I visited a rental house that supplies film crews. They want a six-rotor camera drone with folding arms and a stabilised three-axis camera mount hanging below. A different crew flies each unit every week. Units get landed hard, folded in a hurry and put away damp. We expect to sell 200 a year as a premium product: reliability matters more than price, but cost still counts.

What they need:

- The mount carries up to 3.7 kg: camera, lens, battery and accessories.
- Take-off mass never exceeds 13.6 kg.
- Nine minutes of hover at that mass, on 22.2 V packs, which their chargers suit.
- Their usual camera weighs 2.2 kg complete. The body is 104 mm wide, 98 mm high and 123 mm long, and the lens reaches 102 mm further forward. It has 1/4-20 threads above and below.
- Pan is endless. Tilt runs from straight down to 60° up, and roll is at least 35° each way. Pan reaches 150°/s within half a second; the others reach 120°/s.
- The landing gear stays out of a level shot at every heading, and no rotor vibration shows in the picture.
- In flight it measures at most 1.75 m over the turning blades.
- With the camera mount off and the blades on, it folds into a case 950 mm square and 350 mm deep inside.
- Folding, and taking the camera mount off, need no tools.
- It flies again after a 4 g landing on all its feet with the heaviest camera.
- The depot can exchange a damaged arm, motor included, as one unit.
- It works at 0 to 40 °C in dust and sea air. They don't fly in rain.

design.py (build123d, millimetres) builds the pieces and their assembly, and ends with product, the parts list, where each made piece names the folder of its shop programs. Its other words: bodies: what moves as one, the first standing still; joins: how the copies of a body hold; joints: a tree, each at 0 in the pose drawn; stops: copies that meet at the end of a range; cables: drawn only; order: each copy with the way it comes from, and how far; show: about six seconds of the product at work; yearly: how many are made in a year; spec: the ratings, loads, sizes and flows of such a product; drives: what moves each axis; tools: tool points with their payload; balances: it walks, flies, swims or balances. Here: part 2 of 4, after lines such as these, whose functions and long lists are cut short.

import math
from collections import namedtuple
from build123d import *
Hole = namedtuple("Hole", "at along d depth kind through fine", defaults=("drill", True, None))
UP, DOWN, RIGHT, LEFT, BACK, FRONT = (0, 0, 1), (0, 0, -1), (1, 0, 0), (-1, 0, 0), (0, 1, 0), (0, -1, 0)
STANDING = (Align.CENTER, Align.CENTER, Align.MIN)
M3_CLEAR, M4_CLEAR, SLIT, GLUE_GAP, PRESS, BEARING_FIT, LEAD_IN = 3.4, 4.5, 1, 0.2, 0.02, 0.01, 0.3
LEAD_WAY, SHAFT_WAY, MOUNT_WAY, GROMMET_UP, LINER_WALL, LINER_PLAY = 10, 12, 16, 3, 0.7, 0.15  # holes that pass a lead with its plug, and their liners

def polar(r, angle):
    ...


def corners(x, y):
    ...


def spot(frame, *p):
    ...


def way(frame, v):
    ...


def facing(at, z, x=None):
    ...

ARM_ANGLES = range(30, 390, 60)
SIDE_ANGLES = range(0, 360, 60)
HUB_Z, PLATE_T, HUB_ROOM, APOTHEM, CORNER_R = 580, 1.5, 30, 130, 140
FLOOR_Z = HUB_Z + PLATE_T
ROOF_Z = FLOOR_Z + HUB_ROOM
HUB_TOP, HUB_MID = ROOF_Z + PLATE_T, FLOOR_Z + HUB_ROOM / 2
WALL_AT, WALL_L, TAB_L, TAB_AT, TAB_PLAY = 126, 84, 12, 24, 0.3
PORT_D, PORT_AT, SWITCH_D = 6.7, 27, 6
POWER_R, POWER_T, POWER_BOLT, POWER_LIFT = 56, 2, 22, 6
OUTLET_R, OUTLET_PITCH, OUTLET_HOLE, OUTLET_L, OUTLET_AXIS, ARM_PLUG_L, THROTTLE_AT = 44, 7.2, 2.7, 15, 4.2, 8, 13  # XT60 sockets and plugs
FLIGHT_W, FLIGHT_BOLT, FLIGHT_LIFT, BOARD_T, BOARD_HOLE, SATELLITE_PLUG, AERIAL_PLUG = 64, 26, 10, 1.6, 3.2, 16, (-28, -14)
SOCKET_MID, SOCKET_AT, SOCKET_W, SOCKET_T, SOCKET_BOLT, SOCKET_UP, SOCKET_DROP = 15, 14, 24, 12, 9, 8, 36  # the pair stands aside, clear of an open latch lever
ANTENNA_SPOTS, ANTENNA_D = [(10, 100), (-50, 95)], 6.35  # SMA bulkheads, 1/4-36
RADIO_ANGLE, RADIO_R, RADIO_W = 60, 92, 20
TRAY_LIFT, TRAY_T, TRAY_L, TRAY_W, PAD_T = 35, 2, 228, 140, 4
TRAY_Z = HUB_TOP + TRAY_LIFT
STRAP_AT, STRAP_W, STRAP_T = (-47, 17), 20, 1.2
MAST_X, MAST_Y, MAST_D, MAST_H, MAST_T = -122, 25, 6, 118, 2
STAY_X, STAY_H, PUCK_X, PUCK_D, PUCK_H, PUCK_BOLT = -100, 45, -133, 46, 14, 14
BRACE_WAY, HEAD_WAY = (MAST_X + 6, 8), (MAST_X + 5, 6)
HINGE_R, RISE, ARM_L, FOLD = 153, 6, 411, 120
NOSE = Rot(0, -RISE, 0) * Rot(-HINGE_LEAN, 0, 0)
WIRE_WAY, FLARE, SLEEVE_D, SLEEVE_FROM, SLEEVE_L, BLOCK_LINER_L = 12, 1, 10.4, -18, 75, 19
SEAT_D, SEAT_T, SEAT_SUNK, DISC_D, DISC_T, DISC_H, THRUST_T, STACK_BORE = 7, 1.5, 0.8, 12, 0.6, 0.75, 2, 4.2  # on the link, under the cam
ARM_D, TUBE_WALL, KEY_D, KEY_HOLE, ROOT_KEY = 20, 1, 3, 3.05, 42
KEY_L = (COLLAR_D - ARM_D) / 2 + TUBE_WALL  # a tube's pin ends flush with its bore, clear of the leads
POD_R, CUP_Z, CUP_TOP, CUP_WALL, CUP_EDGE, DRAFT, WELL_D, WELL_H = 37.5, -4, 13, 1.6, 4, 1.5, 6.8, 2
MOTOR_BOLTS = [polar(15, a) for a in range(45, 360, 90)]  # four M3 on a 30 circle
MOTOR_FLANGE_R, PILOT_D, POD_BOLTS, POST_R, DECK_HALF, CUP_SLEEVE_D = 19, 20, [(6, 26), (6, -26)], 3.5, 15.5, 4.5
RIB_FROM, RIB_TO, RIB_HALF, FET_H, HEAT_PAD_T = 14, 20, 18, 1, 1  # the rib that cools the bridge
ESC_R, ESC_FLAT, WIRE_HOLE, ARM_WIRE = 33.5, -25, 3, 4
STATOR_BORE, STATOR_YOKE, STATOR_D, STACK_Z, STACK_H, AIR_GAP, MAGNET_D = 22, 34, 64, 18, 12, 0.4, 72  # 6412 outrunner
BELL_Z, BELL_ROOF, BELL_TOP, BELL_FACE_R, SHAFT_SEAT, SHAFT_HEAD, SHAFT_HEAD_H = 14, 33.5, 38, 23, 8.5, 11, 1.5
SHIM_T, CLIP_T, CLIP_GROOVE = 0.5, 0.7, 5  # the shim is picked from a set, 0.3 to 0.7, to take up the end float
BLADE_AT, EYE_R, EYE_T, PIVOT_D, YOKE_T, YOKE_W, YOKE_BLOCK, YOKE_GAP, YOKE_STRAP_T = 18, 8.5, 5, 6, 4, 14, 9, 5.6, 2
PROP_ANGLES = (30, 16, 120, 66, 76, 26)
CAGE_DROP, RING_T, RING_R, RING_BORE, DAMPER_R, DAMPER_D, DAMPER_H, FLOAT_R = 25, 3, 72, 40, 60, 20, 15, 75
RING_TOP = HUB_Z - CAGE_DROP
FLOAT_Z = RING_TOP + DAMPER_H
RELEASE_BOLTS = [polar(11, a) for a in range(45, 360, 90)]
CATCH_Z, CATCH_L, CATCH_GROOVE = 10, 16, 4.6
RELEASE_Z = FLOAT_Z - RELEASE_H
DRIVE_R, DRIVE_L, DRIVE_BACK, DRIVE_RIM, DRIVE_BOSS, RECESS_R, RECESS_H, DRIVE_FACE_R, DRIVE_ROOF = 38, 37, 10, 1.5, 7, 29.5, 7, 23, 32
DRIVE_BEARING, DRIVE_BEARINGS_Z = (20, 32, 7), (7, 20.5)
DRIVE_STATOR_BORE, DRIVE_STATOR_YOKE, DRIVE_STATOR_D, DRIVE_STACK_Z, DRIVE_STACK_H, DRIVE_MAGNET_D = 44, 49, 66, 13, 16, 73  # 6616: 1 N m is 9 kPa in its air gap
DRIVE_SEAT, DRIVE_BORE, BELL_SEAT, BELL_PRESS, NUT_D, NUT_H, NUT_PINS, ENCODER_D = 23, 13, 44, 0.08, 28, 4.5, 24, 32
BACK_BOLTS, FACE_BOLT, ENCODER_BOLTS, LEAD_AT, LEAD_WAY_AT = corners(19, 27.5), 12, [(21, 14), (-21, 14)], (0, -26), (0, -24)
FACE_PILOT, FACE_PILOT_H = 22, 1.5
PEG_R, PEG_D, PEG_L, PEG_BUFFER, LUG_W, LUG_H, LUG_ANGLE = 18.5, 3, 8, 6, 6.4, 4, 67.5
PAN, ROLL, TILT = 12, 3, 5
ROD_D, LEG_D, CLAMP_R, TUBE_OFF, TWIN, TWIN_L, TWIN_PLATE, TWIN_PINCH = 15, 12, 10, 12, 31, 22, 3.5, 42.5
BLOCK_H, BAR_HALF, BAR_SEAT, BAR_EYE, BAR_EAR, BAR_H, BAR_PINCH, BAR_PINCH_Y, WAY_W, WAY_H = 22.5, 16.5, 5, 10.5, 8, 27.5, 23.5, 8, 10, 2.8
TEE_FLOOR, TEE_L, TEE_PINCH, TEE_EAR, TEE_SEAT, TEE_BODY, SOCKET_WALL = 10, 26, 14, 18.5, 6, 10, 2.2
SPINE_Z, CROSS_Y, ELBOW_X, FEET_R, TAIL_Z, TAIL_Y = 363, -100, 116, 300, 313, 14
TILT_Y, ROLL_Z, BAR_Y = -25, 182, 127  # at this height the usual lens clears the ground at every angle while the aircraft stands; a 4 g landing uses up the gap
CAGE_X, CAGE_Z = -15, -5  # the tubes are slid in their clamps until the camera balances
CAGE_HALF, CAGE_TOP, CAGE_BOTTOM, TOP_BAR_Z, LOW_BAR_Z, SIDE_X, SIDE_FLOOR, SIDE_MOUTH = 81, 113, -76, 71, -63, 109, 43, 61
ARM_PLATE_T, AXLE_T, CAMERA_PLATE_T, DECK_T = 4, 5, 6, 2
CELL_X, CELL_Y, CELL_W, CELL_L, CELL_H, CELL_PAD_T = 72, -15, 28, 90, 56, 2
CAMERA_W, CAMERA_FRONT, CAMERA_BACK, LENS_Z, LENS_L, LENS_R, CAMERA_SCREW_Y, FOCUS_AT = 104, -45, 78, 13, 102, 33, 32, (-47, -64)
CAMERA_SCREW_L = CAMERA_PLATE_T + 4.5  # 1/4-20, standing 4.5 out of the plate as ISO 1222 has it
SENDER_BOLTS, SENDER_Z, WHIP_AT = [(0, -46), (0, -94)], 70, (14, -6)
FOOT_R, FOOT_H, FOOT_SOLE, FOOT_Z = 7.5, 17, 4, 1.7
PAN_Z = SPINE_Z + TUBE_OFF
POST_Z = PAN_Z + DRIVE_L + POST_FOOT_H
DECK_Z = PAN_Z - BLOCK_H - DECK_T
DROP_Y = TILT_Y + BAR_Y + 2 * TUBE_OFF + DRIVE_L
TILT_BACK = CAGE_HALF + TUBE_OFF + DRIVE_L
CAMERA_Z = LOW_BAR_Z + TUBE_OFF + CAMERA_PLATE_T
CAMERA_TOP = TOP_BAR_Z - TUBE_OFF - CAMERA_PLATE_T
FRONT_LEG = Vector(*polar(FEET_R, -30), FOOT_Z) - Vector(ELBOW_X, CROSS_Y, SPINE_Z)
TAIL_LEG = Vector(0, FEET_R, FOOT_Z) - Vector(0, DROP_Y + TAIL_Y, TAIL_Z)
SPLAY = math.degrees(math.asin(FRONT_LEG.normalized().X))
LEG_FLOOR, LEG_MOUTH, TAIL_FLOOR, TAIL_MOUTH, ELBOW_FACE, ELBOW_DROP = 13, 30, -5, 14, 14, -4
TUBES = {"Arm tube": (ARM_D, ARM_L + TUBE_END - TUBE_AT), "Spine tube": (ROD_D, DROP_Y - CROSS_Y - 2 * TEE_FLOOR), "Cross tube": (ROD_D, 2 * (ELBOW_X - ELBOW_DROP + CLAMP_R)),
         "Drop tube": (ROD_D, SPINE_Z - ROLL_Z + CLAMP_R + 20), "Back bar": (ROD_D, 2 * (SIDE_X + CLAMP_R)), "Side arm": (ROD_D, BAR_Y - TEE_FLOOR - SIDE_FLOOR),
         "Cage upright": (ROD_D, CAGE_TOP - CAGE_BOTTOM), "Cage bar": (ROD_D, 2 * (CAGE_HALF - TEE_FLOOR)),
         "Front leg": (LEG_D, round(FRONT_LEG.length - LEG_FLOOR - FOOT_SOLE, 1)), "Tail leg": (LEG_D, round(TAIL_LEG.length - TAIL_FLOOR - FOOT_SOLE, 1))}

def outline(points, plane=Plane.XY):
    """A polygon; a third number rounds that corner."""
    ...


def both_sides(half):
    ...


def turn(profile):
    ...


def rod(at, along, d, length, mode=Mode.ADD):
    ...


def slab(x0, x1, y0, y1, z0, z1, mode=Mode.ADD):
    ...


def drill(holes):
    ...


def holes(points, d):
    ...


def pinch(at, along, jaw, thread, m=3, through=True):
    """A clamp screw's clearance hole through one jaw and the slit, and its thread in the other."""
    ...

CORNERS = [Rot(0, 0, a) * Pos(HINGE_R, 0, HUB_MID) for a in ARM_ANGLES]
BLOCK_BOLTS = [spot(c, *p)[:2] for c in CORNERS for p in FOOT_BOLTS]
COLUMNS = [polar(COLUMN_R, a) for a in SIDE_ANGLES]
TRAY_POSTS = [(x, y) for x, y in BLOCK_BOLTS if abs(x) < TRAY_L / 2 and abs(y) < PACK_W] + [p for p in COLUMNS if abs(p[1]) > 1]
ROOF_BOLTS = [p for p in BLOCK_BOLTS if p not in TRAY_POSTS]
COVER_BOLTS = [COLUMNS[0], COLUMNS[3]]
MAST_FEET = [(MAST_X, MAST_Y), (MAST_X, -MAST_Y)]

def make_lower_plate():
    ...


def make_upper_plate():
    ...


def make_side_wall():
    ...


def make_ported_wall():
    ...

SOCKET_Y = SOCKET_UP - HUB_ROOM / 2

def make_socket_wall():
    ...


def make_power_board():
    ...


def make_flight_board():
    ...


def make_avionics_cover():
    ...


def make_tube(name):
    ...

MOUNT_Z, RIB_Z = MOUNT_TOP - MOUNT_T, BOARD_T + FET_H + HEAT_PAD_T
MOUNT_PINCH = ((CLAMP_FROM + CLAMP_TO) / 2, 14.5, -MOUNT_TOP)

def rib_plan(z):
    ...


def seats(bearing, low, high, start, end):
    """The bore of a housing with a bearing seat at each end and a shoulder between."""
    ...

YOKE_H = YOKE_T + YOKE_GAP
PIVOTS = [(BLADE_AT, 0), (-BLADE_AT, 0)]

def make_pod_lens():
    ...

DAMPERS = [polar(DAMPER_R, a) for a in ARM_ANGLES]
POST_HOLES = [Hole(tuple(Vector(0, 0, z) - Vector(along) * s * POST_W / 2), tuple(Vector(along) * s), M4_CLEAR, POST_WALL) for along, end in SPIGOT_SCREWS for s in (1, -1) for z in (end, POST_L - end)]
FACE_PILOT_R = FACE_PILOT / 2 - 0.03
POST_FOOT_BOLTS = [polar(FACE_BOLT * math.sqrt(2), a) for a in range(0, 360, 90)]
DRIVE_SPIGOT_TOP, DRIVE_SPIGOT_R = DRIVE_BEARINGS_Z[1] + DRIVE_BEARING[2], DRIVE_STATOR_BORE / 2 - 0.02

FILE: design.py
LUG_TOP, STATOR_LEDGE = DRIVE_SPIGOT_TOP + LUG_H, DRIVE_STATOR_BORE / 2 + 1.5
DRIVE_SEATS = seats(DRIVE_BEARING, *DRIVE_BEARINGS_Z, RECESS_H, DRIVE_SPIGOT_TOP)
DRIVE_BASE = ([(DRIVE_R - 0.5, 0), (DRIVE_R, 0.5), (DRIVE_R, DRIVE_BACK), (STATOR_LEDGE, DRIVE_BACK), (STATOR_LEDGE, DRIVE_STACK_Z), (DRIVE_SPIGOT_R, DRIVE_STACK_Z), (DRIVE_SPIGOT_R, LUG_TOP - 0.5), (DRIVE_SPIGOT_R - 0.5, LUG_TOP)],
              [(RECESS_R, 0), (RECESS_R, RECESS_H), *DRIVE_SEATS, (DRIVE_SEATS[-1][0], LUG_TOP)])
DRIVE_BASE_HOLES = [Hole((x, y, 0), UP, 3, DRIVE_BACK, "tap") for x, y in BACK_BOLTS] + [Hole((x, y, RECESS_H), UP, 2, DRIVE_BACK - RECESS_H, "tap") for x, y in ENCODER_BOLTS] + [
    Hole((*LEAD_AT, RECESS_H), UP, 4, DRIVE_BACK - RECESS_H)]


def make_drive_base():
    with BuildPart() as part:
        turn(DRIVE_BASE)
        with BuildSketch(Plane.XY.offset(DRIVE_SPIGOT_TOP)):
            Circle(DRIVE_R)
            with Locations(*[Rot(0, 0, 90 + s * LUG_ANGLE) * Pos(PEG_R, 0) for s in (1, -1)]):
                Rectangle(PEG_R, LUG_W, mode=Mode.SUBTRACT)
        extrude(amount=LUG_H, mode=Mode.SUBTRACT)
        with BuildSketch() as pocket:
            Circle(DRIVE_R - DRIVE_RIM)
            holes(BACK_BOLTS, DRIVE_BOSS)
            fillet([v for v in pocket.vertices() if abs(math.hypot(v.X, v.Y) - DRIVE_R + DRIVE_RIM) < 0.01 and abs(v.Y) > 1], 2.6)
        extrude(amount=RECESS_H, mode=Mode.SUBTRACT)
        drill(DRIVE_BASE_HOLES)
    return part.part


# The bell carries only its magnets: the load bolts to the shaft's own flange.
DRIVE_MAGNET_TOP, CROWN_Z = DRIVE_STACK_Z + DRIVE_STACK_H + 0.5, DRIVE_ROOF + 2
DRIVE_BELL = ([(DRIVE_R, DRIVE_BACK + 0.6), (DRIVE_R, CROWN_Z - 1), (DRIVE_R - 1, CROWN_Z)],
              [(DRIVE_MAGNET_D / 2 + 0.4, DRIVE_BACK + 0.6), (DRIVE_MAGNET_D / 2, DRIVE_BACK + 1), (DRIVE_MAGNET_D / 2, DRIVE_MAGNET_TOP), (DRIVE_MAGNET_D / 2 - 1.5, DRIVE_MAGNET_TOP),
               (DRIVE_MAGNET_D / 2 - 1.5, DRIVE_ROOF), (BELL_SEAT / 2, DRIVE_ROOF), (BELL_SEAT / 2, CROWN_Z - LEAD_IN), (BELL_SEAT / 2 + LEAD_IN, CROWN_Z)])


def make_drive_bell():
    with BuildPart() as part:
        turn(DRIVE_BELL)
    return part.part


HOLLOW_R, BELL_SEAT_R, HOLLOW_END = DRIVE_BEARING[0] / 2, (BELL_SEAT + BELL_PRESS) / 2, DRIVE_BEARINGS_Z[0] - NUT_H - 0.5
# From the bore out to the flange's face: a flare for the leads, and the recess that centres what is bolted on.
FACE_RECESS = [(DRIVE_BORE / 2, FACE_PILOT_H + 2.2), (DRIVE_BORE / 2 + 2, FACE_PILOT_H + 0.2), (FACE_PILOT / 2, FACE_PILOT_H + 0.2), (FACE_PILOT / 2, LEAD_IN), (FACE_PILOT / 2 + LEAD_IN, 0)]
DRIVE_SHAFT = ([(HOLLOW_R - 0.7, HOLLOW_END), (HOLLOW_R, HOLLOW_END + 0.7), (HOLLOW_R, DRIVE_SPIGOT_TOP), (DRIVE_SEAT / 2, DRIVE_SPIGOT_TOP), (DRIVE_SEAT / 2, DRIVE_ROOF),
                (BELL_SEAT_R - LEAD_IN, DRIVE_ROOF), (BELL_SEAT_R, DRIVE_ROOF + LEAD_IN), (BELL_SEAT_R, CROWN_Z), (DRIVE_FACE_R, CROWN_Z), (DRIVE_FACE_R, DRIVE_L)],
               [(DRIVE_BORE / 2 + 0.5, HOLLOW_END), (DRIVE_BORE / 2, HOLLOW_END + 0.5), *[(r, DRIVE_L - z) for r, z in FACE_RECESS]])
DRIVE_THREAD = (HOLLOW_END, DRIVE_BEARINGS_Z[0] + 1.5)  # M20 x 1
FACE_BOLTS = corners(FACE_BOLT, FACE_BOLT)
DRIVE_SHAFT_HOLES = [Hole((x, y, DRIVE_L), DOWN, 3, DRIVE_L - DRIVE_ROOF, "tap") for x, y in FACE_BOLTS] + [Hole((PEG_R, 0, DRIVE_L), DOWN, PEG_D + 0.05, DRIVE_L - DRIVE_ROOF)]


def make_drive_shaft():
    with BuildPart() as part:
        turn(DRIVE_SHAFT)
        drill(DRIVE_SHAFT_HOLES)
    return part.part


# The nut sets the bearings' preload; it is turned with a pin spanner and locked with threadlocker.
SHAFT_NUT = ([(NUT_D / 2 - LEAD_IN, 0), (NUT_D / 2, LEAD_IN), (NUT_D / 2, NUT_H - 0.5), (DRIVE_SEAT / 2, NUT_H - 0.5), (DRIVE_SEAT / 2, NUT_H)], [(HOLLOW_R, 0), (HOLLOW_R, NUT_H)])
NUT_HOLES = [Hole((s * NUT_PINS / 2, 0, 0), UP, 1.5, 2.5, "flat", False) for s in (1, -1)]


def make_shaft_nut():
    with BuildPart() as part:
        turn(SHAFT_NUT)
        drill(NUT_HOLES)
    return part.part


# Gimbal frame
def back_holes(t):
    """What every plate behind a drive has: its four screws, and ways for the leads."""
    return [Hole((x, y, 0), DOWN, M3_CLEAR, t) for x, y in BACK_BOLTS] + [Hole((*LEAD_WAY_AT, 0), DOWN, LEAD_WAY, t), Hole((0, 0, 0), DOWN, SHAFT_WAY, t)]


TWIN_OUT = TWIN_PINCH + 4.5
TWIN_HOLES = back_holes(TWIN_PLATE) + [Hole((s * TWIN, -TWIN_L / 2, -TUBE_OFF), BACK, ROD_D, TWIN_L, "ream") for s in (1, -1)] + [
    h for s in (1, -1) for h in pinch((s * TWIN_PINCH, 0, -BLOCK_H), UP, BLOCK_H - TUBE_OFF - SLIT / 2, TUBE_OFF - SLIT / 2)]


def make_twin_clamp():
    with BuildPart() as part:
        with BuildSketch() as plan:
            Circle(DRIVE_R)
            RectangleRounded(2 * TWIN_OUT, TWIN_L, 3)
            fillet([v for v in plan.vertices() if abs(math.hypot(v.X, v.Y) - DRIVE_R) < 0.01], 6)
        extrude(amount=-TWIN_PLATE)
        with BuildSketch():
            with Locations(*[(s * (TWIN_OUT + TWIN - 10.5) / 2, 0) for s in (1, -1)]):
                RectangleRounded(TWIN_OUT - TWIN + 10.5, TWIN_L, 3)
        extrude(amount=-BLOCK_H)
        drill(TWIN_HOLES)
        for s in (1, -1):
            slab(s * TWIN, s * TWIN_OUT, -TWIN_L / 2, TWIN_L / 2, -TUBE_OFF - SLIT / 2, -TUBE_OFF + SLIT / 2, Mode.SUBTRACT)
    return part.part


# Four screws and a pilot hold the flange for good. Two others, driven across from the open side of the cage, pinch the tube: at 2.5 N m they hold 34 N m, against 23 in a 4 g landing.
BAR_PINCHES = [(-BAR_EAR, s * BAR_PINCH_Y, -BAR_PINCH) for s in (1, -1)]
BAR_HOLES = [Hole((0, -BAR_HALF, -TUBE_OFF), BACK, ROD_D, 2 * BAR_HALF, "ream")] + [
    Hole((x, y, -BLOCK_H), UP, d, depth, kind, through) for x, y in FACE_BOLTS for d, depth, kind, through in ((6, BLOCK_H - BAR_SEAT, "flat", False), (M3_CLEAR, BLOCK_H, "drill", True))] + [
    h for p in BAR_PINCHES for h in pinch(p, RIGHT, BAR_EAR - SLIT / 2, BAR_EAR - SLIT / 2, 4)]


def make_bar_clamp():
    side = [(BAR_HALF, 0), (BAR_HALF, -BAR_SEAT, 1), (BAR_EYE, -BAR_SEAT, 4.2), (BAR_EYE, -TUBE_OFF - 2, 6), (BAR_EAR, -TUBE_OFF - 6.5, 4.2), (BAR_EAR, -BAR_H, 1)]
    with BuildPart() as part:
        extrude(outline(side + [(-x, *rest) for x, *rest in reversed(side)], Plane.XZ), BAR_HALF, both=True)
        rod((0, 0, 0), UP, 2 * FACE_PILOT_R, FACE_PILOT_H)
        slab(-WAY_W / 2, WAY_W / 2, -BAR_HALF, BAR_HALF, -WAY_H, FACE_PILOT_H, Mode.SUBTRACT)  # the leads are laid into this channel before the flange is bolted
        drill(BAR_HOLES)
        slab(-SLIT / 2, SLIT / 2, -BAR_HALF, BAR_HALF, -BAR_H, -TUBE_OFF, Mode.SUBTRACT)
    return part.part


def clamp_holes(hand=1):
    """The tube's seat, the pinch screw, and the hole for a spring pin, which the clamps that slide for balance leave empty."""
    return [Hole((0, 0, CLAMP_R), DOWN, ROD_D, 2 * CLAMP_R, "ream"), Hole((-CLAMP_R, 0, 0), RIGHT, KEY_D, 2 * CLAMP_R + 0.3, through=False)] + pinch((-TEE_SEAT, hand * TEE_PINCH, 0), RIGHT, TEE_SEAT - SLIT / 2, TEE_BODY - SLIT / 2, 4)


def clamp_plan(front, hand=1):
    """A slit eye with an ear for its screw."""
    step = [(front, CLAMP_R), (TEE_BODY, CLAMP_R, 2.6)] if front > TEE_BODY else []
    plan = [(0, -CLAMP_R), (front, -CLAMP_R), *step, (TEE_BODY, TEE_EAR, 2), (-TEE_SEAT, TEE_EAR, 1), (-TEE_SEAT, 0), (0, 0)]
    with BuildSketch(Plane.XY.offset(-CLAMP_R)) as sketch:
        Circle(CLAMP_R)
        add(outline([(x, hand * y, *r) for x, y, *r in plan]))
        fillet(sketch.vertices().sort_by_distance((-TEE_SEAT, hand * CLAMP_R, 0))[0], 2.6)
    return sketch.sketch


TEE_HOLES = clamp_holes() + [Hole((TEE_L, 0, 0), LEFT, ROD_D + GLUE_GAP, TEE_L - TEE_FLOOR, "flat", False)]


def make_tee_clamp():
    with BuildPart() as part:
        extrude(clamp_plan(TEE_BODY), 2 * CLAMP_R)
        rod((TEE_BODY, 0, 0), RIGHT, ROD_D + 2 * SOCKET_WALL, TEE_L - TEE_BODY)
        drill(TEE_HOLES)
        slab(-SLIT / 2, SLIT / 2, 0, TEE_EAR, -CLAMP_R, CLAMP_R, Mode.SUBTRACT)
    return part.part


LEG_WAY = Rot(0, -SPLAY, 0)


def elbow_holes(hand):
    return clamp_holes(hand) + [Hole(spot(Pos(0, 0, ELBOW_DROP) * LEG_WAY, LEG_MOUTH, 0, 0), way(LEG_WAY, LEFT), LEG_D + GLUE_GAP, LEG_MOUTH - LEG_FLOOR, "flat", False)]


def elbow(hand):
    leg = Pos(0, 0, ELBOW_DROP) * LEG_WAY
    with BuildPart() as part:
        extrude(clamp_plan(TEE_BODY + 8, hand), 2 * CLAMP_R)
        split(bisect_by=Plane(origin=spot(leg, ELBOW_FACE, 0, 0), z_dir=way(leg, LEFT)))
        rod(spot(leg, ELBOW_FACE, 0, 0), way(leg, RIGHT), LEG_D + 2 * SOCKET_WALL, LEG_MOUTH - ELBOW_FACE)
        drill(elbow_holes(hand))
        slab(-SLIT / 2, SLIT / 2, 0, hand * TEE_EAR, -CLAMP_R, CLAMP_R, Mode.SUBTRACT)
    return part.part


def make_right_elbow():
    return elbow(1)


def make_left_elbow():
    return elbow(-1)


TAIL_WAY = Pos(0, TAIL_Y, 0) * facing((0, 0, 0), TAIL_LEG, RIGHT)
BRIDGE_H = 20
BRIDGE_HOLES = [Hole((s * TWIN, 0, BRIDGE_H / 2), DOWN, ROD_D, BRIDGE_H, "ream") for s in (1, -1)] + [
    h for s in (1, -1) for h in pinch((s * TWIN_PINCH, CLAMP_R, 0), FRONT, CLAMP_R - SLIT / 2, CLAMP_R - SLIT / 2)] + [
    Hole(spot(TAIL_WAY, 0, 0, TAIL_MOUTH), way(TAIL_WAY, DOWN), LEG_D + GLUE_GAP, TAIL_MOUTH - TAIL_FLOOR, "flat", False)]


def make_tail_bridge():
    half = [(TWIN_OUT, -CLAMP_R, 3), (TWIN_OUT, CLAMP_R, 3), (20, CLAMP_R, 6), (9, TAIL_Y + 12, 6)]
    waist = [(-22, -CLAMP_R, 4), (-14, 3, 5), (14, 3, 5), (22, -CLAMP_R, 4)]
    with BuildPart() as part:
        extrude(outline(half + [(-x, *rest) for x, *rest in reversed(half)] + waist), BRIDGE_H / 2, both=True)
        drill(BRIDGE_HOLES)
        for s in (1, -1):
            slab(s * TWIN, s * TWIN_OUT, -SLIT / 2, SLIT / 2, -BRIDGE_H / 2, BRIDGE_H / 2, Mode.SUBTRACT)
    return part.part


SIDE_SOCKET = TILT_BACK - SIDE_X
TILT_ARM_HOLES = back_holes(ARM_PLATE_T) + [Hole((*p, 0), DOWN, M3_CLEAR, ARM_PLATE_T) for p in SENDER_BOLTS] + [Hole((*WHIP_AT, 0), DOWN, 4, ARM_PLATE_T, "tap"),
    Hole((SIDE_MOUTH, 0, SIDE_SOCKET), LEFT, ROD_D + GLUE_GAP, SIDE_MOUTH - SIDE_FLOOR, "flat", False)]


def make_tilt_arm():
    with BuildPart() as part:
        with BuildSketch() as plan:
            Circle(DRIVE_R)
            add(outline([(0, CLAMP_R), (SIDE_MOUTH, CLAMP_R, 2), (SIDE_MOUTH, -CLAMP_R, 2), (9, -CLAMP_R), (9, SENDER_BOLTS[1][1] - 7, 6), (-9, SENDER_BOLTS[1][1] - 7, 6), (-9, 0)]))
            fillet([v for v in plan.vertices() if abs(math.hypot(v.X, v.Y) - DRIVE_R) < 0.01], 6)
        extrude(amount=-ARM_PLATE_T)
        extrude(outline(both_sides([(SIDE_MOUTH, CLAMP_R, 2), (SIDE_FLOOR - 3, CLAMP_R, 2)])), SIDE_SOCKET + CLAMP_R)
        drill(TILT_ARM_HOLES)
    return part.part


# The idler has one bearing only, so it doesn't fight the tilt drive's pair.
IDLER_R, IDLER_BEARING_Z = 19.5, -DRIVE_BEARING[2] / 2
IDLER_HOLES = [Hole((0, 0, CLAMP_R), DOWN, DRIVE_BEARING[1] - 2, 2 * CLAMP_R, "flat"), Hole((0, 0, CLAMP_R), DOWN, DRIVE_BEARING[1] - BEARING_FIT, CLAMP_R - IDLER_BEARING_Z, "bore", False),
               Hole((SIDE_MOUTH, 0, 0), LEFT, ROD_D + GLUE_GAP, SIDE_MOUTH - SIDE_FLOOR, "flat", False)]


def make_idler_housing():
    with BuildPart() as part:
        with BuildSketch() as plan:
            Circle(IDLER_R)
            add(outline(both_sides([(SIDE_MOUTH, CLAMP_R, 2), (0, CLAMP_R)])))
            fillet([v for v in plan.vertices() if abs(math.hypot(v.X, v.Y) - IDLER_R) < 0.01 and v.X > 0], 8)
            with Locations((SIDE_FLOOR - 12.5, 0)):
                SlotOverall(19, 12, mode=Mode.SUBTRACT)
        extrude(amount=CLAMP_R, both=True)
        drill(IDLER_HOLES)
    return part.part


AXLE_STEP = SIDE_X + IDLER_BEARING_Z - CAGE_HALF - TUBE_OFF
AXLE_NUT = AXLE_STEP + DRIVE_BEARING[2]
AXLE_END = AXLE_NUT + NUT_H + 0.5
IDLER_AXLE = ([(DRIVE_FACE_R, 0), (DRIVE_FACE_R, AXLE_T), (DRIVE_SEAT / 2, AXLE_T), (DRIVE_SEAT / 2, AXLE_STEP), (HOLLOW_R, AXLE_STEP), (HOLLOW_R, AXLE_END - 0.7), (HOLLOW_R - 0.7, AXLE_END)],
              [*FACE_RECESS[::-1], (DRIVE_BORE / 2, AXLE_END)])
AXLE_HOLES, AXLE_THREAD = [Hole((x, y, 0), UP, 3, AXLE_T, "tap") for x, y in FACE_BOLTS], (AXLE_END, AXLE_NUT - 1.5)


def make_idler_axle():
    with BuildPart() as part:
        turn(IDLER_AXLE)
        drill(AXLE_HOLES)
    return part.part


CONTROL_Y, CONTROL_BOLT = -62, 30


def make_deck():
    edge = CELL_X + CELL_W / 2
    half = [(edge, CELL_Y + 40, 4), (edge, CELL_Y - 40, 4), (50, CELL_Y - 40, 6), (40, CONTROL_Y - 24, 6)]
    with BuildPart() as part:
        with BuildSketch():
            add(outline(half + [(-x, *rest) for x, *rest in reversed(half)] + [(-40, CELL_Y + 40, 4), (-28, 40, 6), (28, 40, 6), (40, CELL_Y + 40, 4)]))
            holes([(s * TWIN_PINCH, 0) for s in (1, -1)] + [(s * CONTROL_BOLT, CONTROL_Y) for s in (1, -1)], M3_CLEAR)
            RectangleRounded(38, 62, 8, mode=Mode.SUBTRACT)
            with Locations((0, CONTROL_Y)):
                RectangleRounded(46, 32, 6, mode=Mode.SUBTRACT)
            with Locations(*[(s * CELL_X, CELL_Y) for s in (1, -1)]):
                RectangleRounded(13, 62, 6, mode=Mode.SUBTRACT)
            with Locations(*[(s * (CELL_X - CELL_W / 2 - 1), CELL_Y) for s in (1, -1)]):
                RectangleRounded(3, STRAP_W + 2, 1, mode=Mode.SUBTRACT)
        extrude(amount=DECK_T)
    return part.part


def make_cell_pad():
    with BuildPart() as part:
        with BuildSketch():
            RectangleRounded(CELL_W - 2, 78, 4)
        extrude(amount=CELL_PAD_T)
    return part.part


TOP_PLATE_HOLES = [Hole((x, y, CAMERA_PLATE_T), DOWN, 3, CAMERA_PLATE_T, "tap") for x, y in FACE_BOLTS] + [Hole((0, 0, CAMERA_PLATE_T), DOWN, FACE_PILOT, CAMERA_PLATE_T, "bore")]
CAMERA_PLATE_HOLES = TOP_PLATE_HOLES + [Hole((*FOCUS_AT, CAMERA_PLATE_T), DOWN, M4_CLEAR, CAMERA_PLATE_T)]


def camera_slot():
    """For a 1/4-20 camera screw, which slides in it for balance."""
    with Locations((0, CAMERA_SCREW_Y + 6)):
        SlotOverall(32, 6.6, rotation=90, mode=Mode.SUBTRACT)


def make_top_plate():
    with BuildPart() as part:
        with BuildSketch():
            add(outline([(BAR_HALF, -BAR_HALF, 3), (BAR_HALF, BAR_HALF, 8), (10, 30, 8), (10, 60, 6), (-10, 60, 6), (-10, 30, 8), (-BAR_HALF, BAR_HALF, 8), (-BAR_HALF, -BAR_HALF, 3)]))
            camera_slot()
        extrude(amount=CAMERA_PLATE_T)
        drill(TOP_PLATE_HOLES)
    return part.part


def make_camera_plate():
    with BuildPart() as part:
        with BuildSketch():
            add(outline([(44, 62, 8), (-44, 62, 8), (-44, -44, 8), (FOCUS_AT[0] - 10, -56, 8), (FOCUS_AT[0] - 10, -80, 8), (44, -80, 8)]))
            camera_slot()
            with Locations((29, -10), (-29, -10)):
                RectangleRounded(20, 52, 5, mode=Mode.SUBTRACT)
            with Locations((3, -58)):
                RectangleRounded(70, 34, 6, mode=Mode.SUBTRACT)
            with Locations((26, 39)):
                RectangleRounded(26, 34, 5, mode=Mode.SUBTRACT)
        extrude(amount=CAMERA_PLATE_T)
        drill(CAMERA_PLATE_HOLES)
    return part.part


def make_spine_tube():
    return make_tube("Spine tube")


def make_cross_tube():
    return make_tube("Cross tube")


def make_drop_tube():
    return make_tube("Drop tube")


def make_back_bar():
    return make_tube("Back bar")


def make_side_arm():
    return make_tube("Side arm")


def make_cage_upright():
    return make_tube("Cage upright")


def make_cage_bar():
    return make_tube("Cage bar")


def make_front_leg():
    return make_tube("Front leg")


def make_tail_leg():
    return make_tube("Tail leg")


def make_foot():
    with BuildPart() as part:
        revolve(outline([(0, 0), (FOOT_R, 0, 4), (FOOT_R, FOOT_H), (LEG_D / 2 - 0.15, FOOT_H), (LEG_D / 2 - 0.15, FOOT_SOLE), (0, FOOT_SOLE)], Plane.XZ), Axis.Z)
    return part.part


# Standard parts and bought units
def make_screw(m, length, button=False):
    head, high, key = {(2, False): (3.8, 2, 1.5), (3, False): (5.5, 3, 2.5), (4, False): (7, 4, 3), (2.5, True): (4.7, 1.4, 1.5), (3, True): (5.7, 1.65, 2), (4, True): (7.6, 2.2, 2.5)}[m, button]
    crown = [(head / 2, 0.15 * high), (0.455 * head, 0.4 * high), (0.2 * head, high)] if button else [(head / 2, 0.9 * high), (0.45 * head, high)]
    with BuildPart() as part:
        turn(([(0.38 * m, -length), (m / 2, 0.12 * m - length), (m / 2, 0), (head / 2, 0), *crown], [(0, -length), (0, high)]))
        with BuildSketch(Plane.XY.offset(high)):
            RegularPolygon(key / 2, 6, major_radius=False)
        extrude(amount=-0.55 * high, mode=Mode.SUBTRACT)
    return part.part


def make_ring(bore, d, length, z=0):
    with BuildPart() as part:
        turn(([(d / 2, z), (d / 2, z + length)], [(bore / 2, z), (bore / 2, z + length)]))
    return part.part


def make_race(bearing, outer):
    """One ring of a bearing; the balls and seals are left out"""
    bore, d, w = bearing
    parting = {6: 8.9, 20: 23.8}[bore]
    return make_ring(parting + 0.5, d, w) if outer else make_ring(bore, parting, w)


def make_clip():
    with BuildPart() as part:
        with BuildSketch():
            Circle(5.5)
            Circle(CLIP_GROOVE / 2, mode=Mode.SUBTRACT)
            add(outline([(0, 2.05), (6, 2.6), (6, -2.6), (0, -2.05)]), mode=Mode.SUBTRACT)
        extrude(amount=CLIP_T)
    return part.part


def make_wave_washer():
    """As fitted between strap and blade; free, its one bow stands 1.1 high."""
    r, t, high = 6, 0.25, YOKE_GAP - EYE_T + PRESS
    with BuildPart() as part:
        with BuildSketch(Plane.XZ):
            with BuildLine():
                for z in (0, t):
                    ThreePointArc((-r, z), (0, high - t + z), (r, z))
                for x in (-r, r):
                    Line((x, 0), (x, t))
            make_face()
        extrude(amount=r, both=True)
        add(make_ring(PIVOT_D + 0.4, 2 * r - 0.2, high + 1), mode=Mode.INTERSECT)
    return part.part


def make_liner(d, length):
    """A cable bush; its flange lies on z = 0, and it reaches to -z."""
    r, bore = (d - LINER_PLAY) / 2, d / 2 - LINER_WALL
    with BuildPart() as part:
        turn(([(r - 0.3, -length), (r, 0.3 - length), (r, 0), (r + 1, 0), (r + 1, 0.8)], [(bore, -length), (bore, 0.8)]))
    return part.part


def make_hinge_liner(length):
    """Its trumpet mouth lies in the way's flare, flush with the face at z = 0."""
    r, bore = (WIRE_WAY - LINER_PLAY) / 2, WIRE_WAY / 2 - LINER_WALL
    with BuildPart() as part:
        revolve(outline([(r, -length), (r, -FLARE), (r + FLARE, 0), (bore, 0, FLARE + 0.4), (bore, -length)], Plane.XZ), Axis.Z)
    return part.part


def make_grommet():
    """It grips an arm's two supply leads, so that folding doesn't pull at their solder."""
    with BuildPart() as part:
        turn(([(MOUNT_WAY / 2 - 0.4, -6), (MOUNT_WAY / 2 - 0.05, -5.6), (MOUNT_WAY / 2 - 0.05, 0)], [(0, -6), (0, 0)]))
        for s in (1, -1):
            rod((s * OUTLET_PITCH / 2, GROMMET_UP, 0), DOWN, ARM_WIRE, 6, Mode.SUBTRACT)
    return part.part


def make_disc_spring():
    """As fitted; free, it stands 1.0 high."""
    with BuildPart() as part:
        turn(([(DISC_D / 2, DISC_H - DISC_T), (DISC_D / 2, DISC_H)], [(STACK_BORE / 2, 0), (STACK_BORE / 2, DISC_T)]))
    return part.part


def make_tube_pin():
    with BuildPart() as part:
        turn(([(KEY_D / 2 - LEAD_IN, -KEY_L), (KEY_D / 2, LEAD_IN - KEY_L), (KEY_D / 2, 0), (2.5, 0), (2.5, 0.3), (1.5, 0.8)], [(0, -KEY_L), (0, 0.8)]))
    return part.part


def make_heat_pad():
    """As fitted on the bridge's transistors; free, it is 1.25 thick."""
    with BuildPart() as part:
        extrude(rib_plan(RIB_Z - HEAT_PAD_T), HEAT_PAD_T, dir=UP)
    return part.part


def make_tube_plug():
    """Its three ribs are drawn as fitted; free, they are 0.6 wider than the tube's bore."""
    r = ROD_D / 2 - TUBE_WALL + PRESS
    ribs = [p for z in (-8, -5.5, -3) for p in ((r - 0.6, z), (r, z + 1), (r, z + 1.8), (r - 0.6, z + 1.8))]
    with BuildPart() as part:
        turn(([*ribs, (r - 0.6, 0), (ROD_D / 2, 0), (ROD_D / 2, 0.6), (ROD_D / 2 - 0.6, 1.2)], [(r - 1.6, -8), (r - 1.6, -0.5), (0, -0.5), (0, 1.2)]))
    return part.part


def make_hexagon(flats, length, bore, depth=None, stud=0):
    """A nut or spacer: tapped from each end, or with a stud below."""
    with BuildPart() as part:
        with BuildSketch():
            RegularPolygon(flats / 2, 6, major_radius=False)
        extrude(amount=length)
        rod((0, 0, length), DOWN, bore, depth or length, Mode.SUBTRACT)
        if stud:
            rod((0, 0, 0), DOWN, bore, stud)
        elif depth:
            rod((0, 0, 0), UP, bore, depth, Mode.SUBTRACT)
    return part.part


def make_lock_nut():
    with BuildPart() as part:
        add(make_hexagon(5.5, 2.4, 3))
        add(make_ring(3, 4.9, 1.6, 2.4))
    return part.part


def make_damper(d, h, depth, m=3):
    with BuildPart() as part:
        turn(([(d / 2, 0), (d / 2, 0.15 * h), (0.4 * d, 0.4 * h), (0.4 * d, 0.6 * h), (d / 2, 0.85 * h), (d / 2, h)], [(m / 2, 0), (m / 2, depth), (0, depth), (0, h - depth), (m / 2, h - depth), (m / 2, h)]))
    return part.part


def make_stator(bore, yoke, d, z, h):
    """24 teeth with their coils."""
    shoe, start = d / 2 - 1.2, max(0.33 * d, yoke / 2 + 0.5)
    with BuildPart() as part:
        with BuildSketch(Plane.XY.offset(z)):
            Circle(d / 2)
            Circle(shoe, mode=Mode.SUBTRACT)
            with PolarLocations(d / 2, 24, start_angle=7.5):
                Rectangle(4, 1.6, mode=Mode.SUBTRACT)
            with PolarLocations(d / 4, 24):
                Rectangle(d / 2 - 1, 2)
            Circle(yoke / 2)
            Circle(bore / 2, mode=Mode.SUBTRACT)
        extrude(amount=h)
        with BuildSketch(Plane.XY.offset(z - 2)):
            with PolarLocations(0, 24):
                Polygon(*both_sides([(shoe - 0.7, 0.115 * shoe), (start, 0.115 * start)]), align=None)
        extrude(amount=h + 4)
    return part.part


def make_magnet_ring(stator_d, d, z, h):
    """28 magnets in a steel ring."""
    with BuildPart() as part:
        with BuildSketch(Plane.XY.offset(z - 0.5)):
            Circle(d / 2 - 0.05)
            Circle(d / 2 - 1.5, mode=Mode.SUBTRACT)
            with PolarLocations(stator_d / 2 + AIR_GAP, 28):
                Rectangle((d - stator_d) / 2 - AIR_GAP - 1, stator_d / 11, align=(Align.MIN, Align.CENTER))
        extrude(amount=h + 1)
    return part.part


def make_case(x, y, z, edge, taps=()):
    with BuildPart() as part:
        Box(x, y, z, align=STANDING)
        fillet(part.edges(), edge)
        drill(taps)
    return part.part

def make_strap(w, h):
    """As drawn tight; its buckle and overlap are left out"""
    with BuildPart() as part:
        with BuildSketch(Plane.YZ):
            RectangleRounded(w + 2 * STRAP_T, h + 2 * STRAP_T, STRAP_T + 0.1)
            Rectangle(w, h, mode=Mode.SUBTRACT)
        extrude(amount=STRAP_W / 2, both=True)
    return part.part


def keyed(grow, w, h):
    """The nose of a plug that enters only one way round."""
    w, h = w + grow, h + grow
    return outline(both_sides([(w, h / 3), (w - 2 * h / 3, h), (-w, h)]))


SOCKET_TAPS = [Hole((s * SOCKET_BOLT, 0, 0), UP, 2.5, 7.5) for s in (1, -1)]
SOCKET_OUT = APOTHEM + 0.5 - WALL_AT - PLATE_T
SOCKET_MOUTH = facing((0, 6, SOCKET_OUT + SOCKET_T / 2), BACK, RIGHT)


def make_pack_socket():
    with BuildPart() as part:
        slab(-SOCKET_W / 2, SOCKET_W / 2, -SOCKET_DROP, 6, SOCKET_OUT, SOCKET_OUT + SOCKET_T)
        fillet(part.edges().filter_by(Axis.Y).group_by(Axis.Z)[-1] + part.edges().group_by(Axis.Y)[0].filter_by(Axis.Z), 2)
        slab(-SOCKET_W / 2, SOCKET_W / 2, -5, 6, 0, SOCKET_OUT)
        slab(-5.5, 5.5, -3.2, 3.2, -5, 0)
        extrude(SOCKET_MOUTH * keyed(0, 7, 4), -12, mode=Mode.SUBTRACT)
        drill(SOCKET_TAPS)
    return part.part


def make_pack_plug():
    with BuildPart() as part:
        slab(-SOCKET_W / 2 + 1, SOCKET_W / 2 - 1, 6, 26, SOCKET_OUT, SOCKET_OUT + SOCKET_T)
        fillet(part.edges().filter_by(Axis.Y), 3)
        extrude(SOCKET_MOUTH * keyed(PRESS, 7, 4), -12)
    return part.part


OUTLET_MOUTH, XT60 = facing((OUTLET_R + OUTLET_L, 0, OUTLET_AXIS), RIGHT, BACK), (6.6, 3)


def make_arm_socket():
    """It stands on the power board; its contacts and those of its plug are left out"""
    with BuildPart() as part:
        slab(OUTLET_R - 2, OUTLET_R + OUTLET_L, -7.8, 7.8, 0, 2 * OUTLET_AXIS)
        for s in (1, -1):
            rod((OUTLET_R, s * OUTLET_PITCH / 2, 0), DOWN, OUTLET_HOLE - 0.2, POWER_T + 1)
        extrude(OUTLET_MOUTH * keyed(0, *XT60), -ARM_PLUG_L, mode=Mode.SUBTRACT)
    return part.part


def make_plug(nose, reach, body, grow):
    """Its nose points to -z."""
    with BuildPart() as part:
        extrude(keyed(PRESS, *nose), -reach)
        extrude(keyed(grow, *nose), body)
    return part.part


def make_antenna(stalk, rod_way, length, thread=ANTENNA_D, reach=7):
    """A rod on a knuckle; its threaded end points to -z."""
    with BuildPart() as part:
        rod((0, 0, 0), DOWN, thread, reach)
        rod((0, 0, 0), UP, 9, stalk)
        with Locations((0, 0, stalk)):
            Sphere(4.8)
        with Locations(facing((0, 0, stalk), rod_way)):
            Cone(3.4, 2.2, length, align=STANDING)
    return part.part


def make_switch():
    with BuildPart() as part:
        turn(([(SWITCH_D / 2, -7), (SWITCH_D / 2, 0), (5.5, 0), (5.5, 2), (3.5, 2), (3.5, 4.5)], [(0, -7), (0, 4.5)]))
        slab(-2.5, 2.5, -0.3, 0.3, -12, -7)
    return part.part


PUCK_TAPS = [Hole((0, s * PUCK_BOLT, 0), UP, 3, 7) for s in (1, -1)]


def make_satellite_receiver():
    with BuildPart() as part:
        revolve(outline([(0, 0), (PUCK_D / 2, 0, 1), (PUCK_D / 2, PUCK_H - 3, 6), (0, PUCK_H)], Plane.XZ), Axis.Z)
        drill(PUCK_TAPS)
    return part.part


def make_clamp_lever():
    with BuildPart() as part:
        turn(([(2, -16), (2, 0), (3.75, 0), (3.75, 13), (5, 15), (5, 22)], [(0, -16), (0, 22)]))
        extrude(outline(both_sides([(40, 3, 2), (0, 4.5)]), Plane.XY.offset(17)), 4)
    return part.part


def make_catch_screw():
    with BuildPart() as part:
        turn(([(1.5, -CATCH_L), (2, 0.5 - CATCH_L), (2, 0), (4, 0), (4, 6), (8, 6), (8, 9.5)], [(0, -CATCH_L), (0, 9.5)]))
    return part.part


def make_encoder():
    with BuildPart() as part:
        with BuildSketch():
            Circle(RECESS_R - 1)
            Circle(ENCODER_D / 2 + 1, mode=Mode.SUBTRACT)
            Rectangle(2 * RECESS_R, RECESS_R, align=(Align.CENTER, Align.MAX), mode=Mode.SUBTRACT)
            holes(ENCODER_BOLTS, 2.2)
        extrude(amount=-BOARD_T)
        slab(-2.5, 2.5, ENCODER_D / 2 + 1.1, ENCODER_D / 2 + 6.1, -BOARD_T - 1.2, -BOARD_T)
    return part.part


CAMERA_TAPS = [Hole((0, CAMERA_SCREW_Y, CAMERA_Z), UP, 6.35, 8), Hole((0, CAMERA_SCREW_Y, CAMERA_TOP), DOWN, 6.35, 8)]  # 1/4-20
LENS_MOUNT = Hole((0, CAMERA_FRONT - 8, LENS_Z), BACK, 42, 6)  # M42 x 1
BATTERY_SEAT = facing((0, CAMERA_BACK, -3), BACK, RIGHT)


def battery_wedge(grow):
    """The V-mount's wedge, without its undercut and latch"""
    return outline([(s * (w + grow), y + math.copysign(grow, y)) for s, w, y in ((1, 15, -15), (1, 9, 15), (-1, 9, 15), (-1, 15, -15))])


def make_camera():
    half = CAMERA_W / 2
    with BuildPart() as part:
        extrude(outline([(x, z, 9) for x, z in ((half, CAMERA_Z), (half, CAMERA_TOP), (-half, CAMERA_TOP), (-half, CAMERA_Z))], Plane.XZ.offset(-CAMERA_BACK)), CAMERA_BACK - CAMERA_FRONT)
        chamfer(part.edges().group_by(Axis.Y)[0] + part.edges().group_by(Axis.Y)[-1], 3)
        rod((0, CAMERA_FRONT, LENS_Z), FRONT, 2 * LENS_R + 8, 8)
        extrude(BATTERY_SEAT * battery_wedge(0), -5, mode=Mode.SUBTRACT)
        for s in (1, -1):
            slab(s * half, s * (half + 7), -30, 50, -22, 36)
        for x in range(-24, 25, 8):
            slab(x - 2, x + 2, CAMERA_FRONT, CAMERA_FRONT + 2, CAMERA_Z + 5, CAMERA_Z + 16, Mode.SUBTRACT)
        drill(CAMERA_TAPS + [LENS_MOUNT])
    return part.part


def make_camera_battery():
    with BuildPart() as part:
        add(make_case(90, 62, 26, 4))
        extrude(battery_wedge(PRESS), -5)
    return part.part


def make_camera_lens():
    r, end = LENS_R, LENS_L - 8
    with BuildPart() as part:
        turn(([(LENS_MOUNT.d / 2, 1 - LENS_MOUNT.depth), (LENS_MOUNT.d / 2, 0), (r - 4, 0), (r - 4, 10), (r, 12), (r, 30), (r - 1.5, 31), (r - 1.5, 38), (r + 1.5, 39), (r + 1.5, 62), (r - 1.5, 63), (r - 1.5, 76), (r + 1, 80), (r + 1, end)],
              [(0, 1 - LENS_MOUNT.depth), (0, end - 5), (12, end - 6), (22, end - 9), (r - 6, end - 9), (r - 2, end)]))
    return part.part


def make_lens_receiver():
    with BuildPart() as part:
        extrude(outline([(8, 0), (43, 0), (44, 18), (53, 47, 2), (41, 59, 2), (8, 24, 2)], Plane.XZ), 22)
    return part.part


def make_focus_motor():
    """Its gear and the lens's focus ring are drawn at their pitch circles"""
    with BuildPart() as part:
        Box(20, 24, 62, align=STANDING)
        fillet(part.edges().filter_by(Axis.Z), 4)
        rod((0, 12, LENS_Z - CAMERA_Z), FRONT, 20, 46)
        rod((0, -34, LENS_Z - CAMERA_Z), FRONT, 2 * (-FOCUS_AT[0] - LENS_R - 1.7), 8)
        drill([Hole((0, 0, 0), UP, 4, 8)])
    return part.part


def make_camera_screw():
    with BuildPart() as part:
        turn(([(3.175, -CAMERA_SCREW_L), (3.175, 0), (9, 0), (9, 4)], [(0, -CAMERA_SCREW_L), (0, 4)]))
        slab(-9, 9, -0.8, 0.8, 2.5, 4, Mode.SUBTRACT)
    return part.part


CONTROL_TAPS = [Hole((s * CONTROL_BOLT, 0, 0), UP, 3, 7) for s in (1, -1)]
CONTROL_W, CONTROL_L, CONTROL_H, CELL_PLUG_Y = 76, 40, 11, 6  # a flat unit: the raised lens swings past under it
CELL_PORTS = [facing((s * CONTROL_W / 2, CELL_PLUG_Y, CONTROL_H / 2), (s, 0, 0), (0, s, 0)) for s in (1, -1)]


XT30, LOOM_PLUG, LOOM_PLUG_L = (4.6, 2.1), (2.7, 1.5), 4
PHASE_PLUG, PHASE_PLUG_L, PHASE_PORTS = (3.7, 1.5), 7, (2, 3, 6)  # three poles at 2.5 for the tilt, pan and roll motors, too wide for a signal port
LOOM_PORT_X = [9 * (k - 3.5) for k in range(8)]  # three motors, three encoders, inertial sensor and transmitter
LOOM_PORTS = [facing((x, -CONTROL_L / 2, CONTROL_H / 2), FRONT, RIGHT) for x in LOOM_PORT_X]
PORT_PLUGS = [(PHASE_PLUG, PHASE_PLUG_L) if k in PHASE_PORTS else (LOOM_PLUG, LOOM_PLUG_L) for k in range(len(LOOM_PORTS))]


def make_gimbal_controller():
    with BuildPart() as part:
        add(make_case(CONTROL_W, CONTROL_L, CONTROL_H, 2, CONTROL_TAPS))
        for port in CELL_PORTS:
            extrude(port * keyed(0, *XT30), -6, mode=Mode.SUBTRACT)
        for port, (nose, reach) in zip(LOOM_PORTS, PORT_PLUGS):
            extrude(port * keyed(0, *nose), -reach, mode=Mode.SUBTRACT)
    return part.part


SENDER_TAPS = [Hole((x, y + SENDER_Z, 0), UP, 3, 6) for x, y in SENDER_BOLTS]


# Where the parts stand
FLIP, ALONG_X, ALONG_Y = Rot(180, 0, 0), Rot(0, 90, 0), Rot(0, 0, 90)
HINGES = [c * NOSE for c in CORNERS]
BOOMS = [c * Rot(0, -RISE, 0) for c in CORNERS]
PODS = [b * Pos(ARM_L, 0, 0) for b in BOOMS]
PROPS = [p * Rot(0, 0, a) for p, a in zip(PODS, PROP_ANGLES)]
BLADES = [p * Rot(0, 0, a) * Pos(BLADE_AT, 0, BELL_TOP + YOKE_T + EYE_T / 2) for p in PROPS for a in (0, 180)]
RIGHT_HANDED = [k for k in range(12) if k // 2 % 2]
LEFT_HANDED = [k for k in range(12) if k not in RIGHT_HANDED]
WALLS = {a: facing((*polar(WALL_AT, a), HUB_MID), (*polar(1, a), 0), (*polar(1, a + 90), 0)) for a in SIDE_ANGLES}
SOCKETS = [WALLS[0] * Pos(SOCKET_MID + s * SOCKET_AT, SOCKET_Y, PLATE_T) for s in (1, -1)]
SWITCH_PORT, ANTENNA_PORT = (WALLS[a] * Pos(PORT_AT, 6, PLATE_T) for a in (120, 240))
POWER_Z, FLIGHT_Z, MAST_TOP, TRAY_TOP = FLOOR_Z + POWER_LIFT, HUB_TOP + FLIGHT_LIFT, HUB_TOP + MAST_H, TRAY_Z + TRAY_T
RELEASE = Pos(0, 0, RELEASE_Z)
OUTLETS = [Rot(0, 0, a) * Pos(0, 0, POWER_Z + POWER_T) for a in ARM_ANGLES]

PAN_FRAME = Rot(0, 0, PAN)
ROLL_FRAME = PAN_FRAME * Pos(0, TILT_Y, ROLL_Z) * Rot(0, -ROLL, 0)
YOKE_FRAME = ROLL_FRAME * Pos(CAGE_X, 0, 0)
TILT_FRAME = YOKE_FRAME * Rot(-TILT, 0, 0)
CAGE_FRAME = TILT_FRAME * Pos(0, 0, CAGE_Z)
DRIVE_BASES = [PAN_FRAME * Pos(0, 0, PAN_Z), PAN_FRAME * facing((0, DROP_Y - TUBE_OFF, ROLL_Z), FRONT, RIGHT), YOKE_FRAME * facing((TILT_BACK, 0, 0), LEFT, BACK)]
DRIVE_ROTORS = [Pos(0, 0, PAN_Z) * Rot(0, 0, 45), ROLL_FRAME * facing((0, DROP_Y - TUBE_OFF - TILT_Y, 0), FRONT, UP), TILT_FRAME * facing((TILT_BACK, 0, 0), LEFT, BACK)]
SHAFTS = [r * Rot(0, 0, a) for r, a in zip(DRIVE_ROTORS, (0, 0, -90))]
PEGS = [s * Pos(PEG_R, 0, DRIVE_SPIGOT_TOP + 0.5) for s in SHAFTS[1:]]
AXLE = TILT_FRAME * facing((-CAGE_HALF - TUBE_OFF, 0, 0), LEFT, BACK)
IDLER = YOKE_FRAME * facing((-SIDE_X, 0, 0), LEFT, BACK)
BAR_CLAMPS = [r * Pos(0, 0, DRIVE_L) * FLIP for r in DRIVE_ROTORS[1:]] + [AXLE, CAGE_FRAME * facing((0, 0, LOW_BAR_Z + TUBE_OFF), UP, BACK), CAGE_FRAME * facing((0, 0, TOP_BAR_Z - TUBE_OFF), DOWN, FRONT)]
TEES = ([PAN_FRAME * facing((s * TWIN, CROSS_Y, SPINE_Z), LEFT, BACK) for s in (1, -1)] + [PAN_FRAME * facing((s * TWIN, DROP_Y, SPINE_Z), (0, 0, s), FRONT) for s in (1, -1)]
        + [YOKE_FRAME * facing((s * SIDE_X, BAR_Y, 0), RIGHT, FRONT) for s in (1, -1)]
        + [CAGE_FRAME * facing((s * CAGE_HALF, 0, z), (0, 0, s), (-s, 0, 0)) for z in (LOW_BAR_Z, TOP_BAR_Z) for s in (1, -1)])
ELBOWS = [PAN_FRAME * facing((s * (ELBOW_X - ELBOW_DROP), CROSS_Y, SPINE_Z), (s, 0, 0), (0, FRONT_LEG.Y, FRONT_LEG.Z)) for s in (1, -1)]
PINNED = {"Tee clamp-1": TEES[0], "Tee clamp-2": TEES[1], "Right elbow-1": ELBOWS[0], "Left elbow-1": ELBOWS[1], "Tee clamp-5": TEES[4], "Tee clamp-6": TEES[5]}
BRIDGE = PAN_FRAME * Pos(0, DROP_Y, TAIL_Z)
LEGS = [e * Pos(0, 0, ELBOW_DROP) * LEG_WAY * Pos(LEG_FLOOR, 0, 0) for e in ELBOWS] + [BRIDGE * TAIL_WAY * Pos(0, 0, TAIL_FLOOR) * Rot(0, -90, 0)]
SOLES = [leg * facing((TUBES[name][1] + FOOT_SOLE, 0, 0), LEFT) for leg, name in zip(LEGS, ("Front leg", "Front leg", "Tail leg"))]
CELLS = [PAN_FRAME * Pos(s * CELL_X, CELL_Y, DECK_Z + DECK_T + CELL_PAD_T) for s in (1, -1)]
CONTROLLER = PAN_FRAME * Pos(0, CONTROL_Y, DECK_Z) * FLIP
OPEN_TUBES = {"Cross tube": [PAN_FRAME * Pos(-TUBES["Cross tube"][1] / 2, CROSS_Y, SPINE_Z)], "Drop tube": [PAN_FRAME * Pos(s * TWIN, DROP_Y, SPINE_Z + CLAMP_R) * ALONG_X for s in (1, -1)],
              "Back bar": [YOKE_FRAME * Pos(-TUBES["Back bar"][1] / 2, BAR_Y, 0)], "Cage upright": [CAGE_FRAME * Pos(s * CAGE_HALF, 0, CAGE_TOP) * ALONG_X for s in (1, -1)]}
TUBE_ENDS = [(f"{name}-{n}", frame * facing((x, 0, 0), out)) for name, frames in OPEN_TUBES.items() for n, frame in enumerate(frames, 1) for x, out in ((0, LEFT), (TUBES[name][1], RIGHT))]
PLATE_BACKS = [b * Pos(0, 0, -t) for b, t in zip(DRIVE_BASES, (TWIN_PLATE, TWIN_PLATE, ARM_PLATE_T))]
MAST_WAYS = [Pos(*BRACE_WAY, TRAY_TOP + STAY_H) * FLIP, Pos(*HEAD_WAY, MAST_TOP) * FLIP]
WHIP = DRIVE_BASES[2] * Pos(*WHIP_AT, -ARM_PLATE_T) * FLIP
NUTS = [r * Pos(0, 0, DRIVE_BEARINGS_Z[0] - NUT_H) for r in DRIVE_ROTORS] + [AXLE * Pos(0, 0, AXLE_NUT + NUT_H) * FLIP]
BEARING_SEATS, IDLER_SEAT = [b * Pos(0, 0, z) for b in DRIVE_BASES for z in DRIVE_BEARINGS_Z], IDLER * Pos(0, 0, IDLER_BEARING_Z)


def above(points, z, frame=Location()):
    return [frame * Pos(*p, z) for p in points]


def below(points, z, frame=Location()):
    return [frame * Pos(*p, z) * FLIP for p in points]


# Thread, length, button head, and where each stands. Screws in metal go in with medium threadlocker: M3 to 1 N m (0.5 on boards), M4 to 2 N m (2.5 in tube clamps).
SCREWS = {
    "Floor screw": (3, 8, True, below(BLOCK_BOLTS, HUB_Z)),
    "Roof screw": (3, 8, True, above(ROOF_BOLTS, HUB_TOP) + above(COVER_BOLTS, HUB_TOP + 2)),
    "Power board screw": (3, 14, True, below(corners(POWER_BOLT, POWER_BOLT), HUB_Z)),
    "Flight board screw": (3, 5, True, below(corners(FLIGHT_BOLT, FLIGHT_BOLT), ROOF_Z) + above(corners(FLIGHT_BOLT, FLIGHT_BOLT), FLIGHT_Z + BOARD_T)),
    "Socket screw": (2.5, 8, True, [p for s in SOCKETS for p in below([h.at[:2] for h in SOCKET_TAPS], -PLATE_T, s)]),
    "Tray screw": (3, 8, True, above(TRAY_POSTS, TRAY_TOP)),
    "Mast screw": (3, 8, True, below(MAST_FEET, ROOF_Z) + above(MAST_FEET, MAST_TOP + MAST_T) + below([(PUCK_X, PUCK_BOLT), (PUCK_X, -PUCK_BOLT)], MAST_TOP)
                   + below([(STAY_X, 0)], TRAY_Z) + above([(STAY_X, 0)], TRAY_TOP + STAY_H + MAST_T)),
    "Mount screw": (3, 16, False, [p * Pos(MOUNT_PINCH) * Pos(0, 0, 4) * FLIP for p in PODS]),
    "Motor screw": (3, 8, True, [s for p in PODS for s in below(MOTOR_BOLTS, MOUNT_Z, p)]),
    "Cup screw": (3, 10, True, [s for p in PODS for s in below(POD_BOLTS, CUP_Z + WELL_H, p)]),
    "Blade screw": (3, 16, False, [s for p in PROPS for s in above(PIVOTS, BELL_TOP + YOKE_H + YOKE_STRAP_T, p)]),
    "Cage screw": (3, 8, True, below(COLUMNS, RING_TOP - RING_T)),
    "Damper screw": (4, 8, True, below(DAMPERS, RING_TOP - RING_T) + above(DAMPERS, FLOAT_Z + RING_T)),
    "Release screw": (3, 8, True, above(RELEASE_BOLTS, FLOAT_Z + RING_T)),
    "Post screw": (4, 8, True, [Pos(0, 0, POST_Z) * facing(h.at, -Vector(h.along)) for h in POST_HOLES]),
    "Post foot screw": (3, 10, False, above(POST_FOOT_BOLTS, PAN_Z + DRIVE_L + 5.5)),
    "Drive screw": (3, 10, True, [s for b in PLATE_BACKS for s in below(BACK_BOLTS, 0, b)]),
    "Encoder screw": (2, 4, False, [s for b in DRIVE_BASES for s in below(ENCODER_BOLTS, RECESS_H - BOARD_T, b)]),
    "Twin clamp screw": (3, 20, False, [s for b, t in zip(DRIVE_BASES, (DECK_T, 0)) for s in below([(TWIN_PINCH, 0), (-TWIN_PINCH, 0)], -BLOCK_H - t, b)]),
    "Bridge screw": (3, 16, False, [BRIDGE * facing((s * TWIN_PINCH, CLAMP_R, 0), BACK) for s in (1, -1)]),
    "Bar clamp screw": (3, 10, False, [s for c in BAR_CLAMPS for s in below(FACE_BOLTS, -BAR_SEAT, c)]),
    "Pinch screw": (4, 16, False, [c * facing(p, LEFT) for c in BAR_CLAMPS for p in BAR_PINCHES]),
    "Tee screw": (4, 14, False, [t * facing((-TEE_SEAT, hand * TEE_PINCH, 0), LEFT) for t, hand in zip(TEES + ELBOWS, [1] * 11 + [-1])]),
    "Controller screw": (3, 8, True, above([(CONTROL_BOLT, CONTROL_Y), (-CONTROL_BOLT, CONTROL_Y)], DECK_Z + DECK_T, PAN_FRAME)),
    "Transmitter screw": (3, 8, True, below(SENDER_BOLTS, -ARM_PLATE_T, DRIVE_BASES[2])),
    "Focus motor screw": (4, 12, True, below([FOCUS_AT], CAMERA_Z - CAMERA_PLATE_T, CAGE_FRAME)),
}


def each(piece, places):
    return [place * piece for place in places]


def screws(name):
    m, length, button, places = SCREWS[name]
    return each(make_screw(m, length, button), places)


if __name__ == "__main__":
    lens = make_pod_lens()
    assembly = Compound(children=[
        Pos(0, 0, HUB_Z) * make_lower_plate(),  # Lower plate-1
        Pos(0, 0, ROOF_Z) * make_upper_plate(),  # Upper plate-1
        *each(make_side_wall(), [WALLS[a] for a in (60, 180, 300)]),  # Side wall
        *each(make_ported_wall(), [WALLS[a] for a in (120, 240)]),  # Ported wall
        WALLS[0] * make_socket_wall(),  # Socket wall-1
        *each(make_hexagon(5.5, HUB_ROOM, 3, 9), above(COLUMNS, FLOOR_Z)),  # Hub spacer
        *each(make_hexagon(5.5, POWER_LIFT, 3), above(corners(POWER_BOLT, POWER_BOLT), FLOOR_Z)),  # Board spacer
        Pos(0, 0, POWER_Z) * make_power_board(),  # Power board-1
        *each(make_arm_socket(), OUTLETS),  # Arm socket
        *each(make_plug(XT60, ARM_PLUG_L, ARM_PLUG_L, 1.1), [o * OUTLET_MOUTH for o in OUTLETS]),  # Arm plug
        *each(make_lock_nut(), above(corners(POWER_BOLT, POWER_BOLT), POWER_Z + POWER_T)),  # Board nut
        *each(make_damper(8, FLIGHT_LIFT, 4), above(corners(FLIGHT_BOLT, FLIGHT_BOLT), HUB_TOP)),  # Soft mount
        Pos(0, 0, FLIGHT_Z) * make_flight_board(),  # Flight board-1
        Pos(0, 0, HUB_TOP) * make_avionics_cover(),  # Avionics cover-1
        Rot(0, 0, RADIO_ANGLE) * Pos(RADIO_R, 0, FLOOR_Z) * make_case(36, RADIO_W, 11, 1.5),  # Radio receiver-1
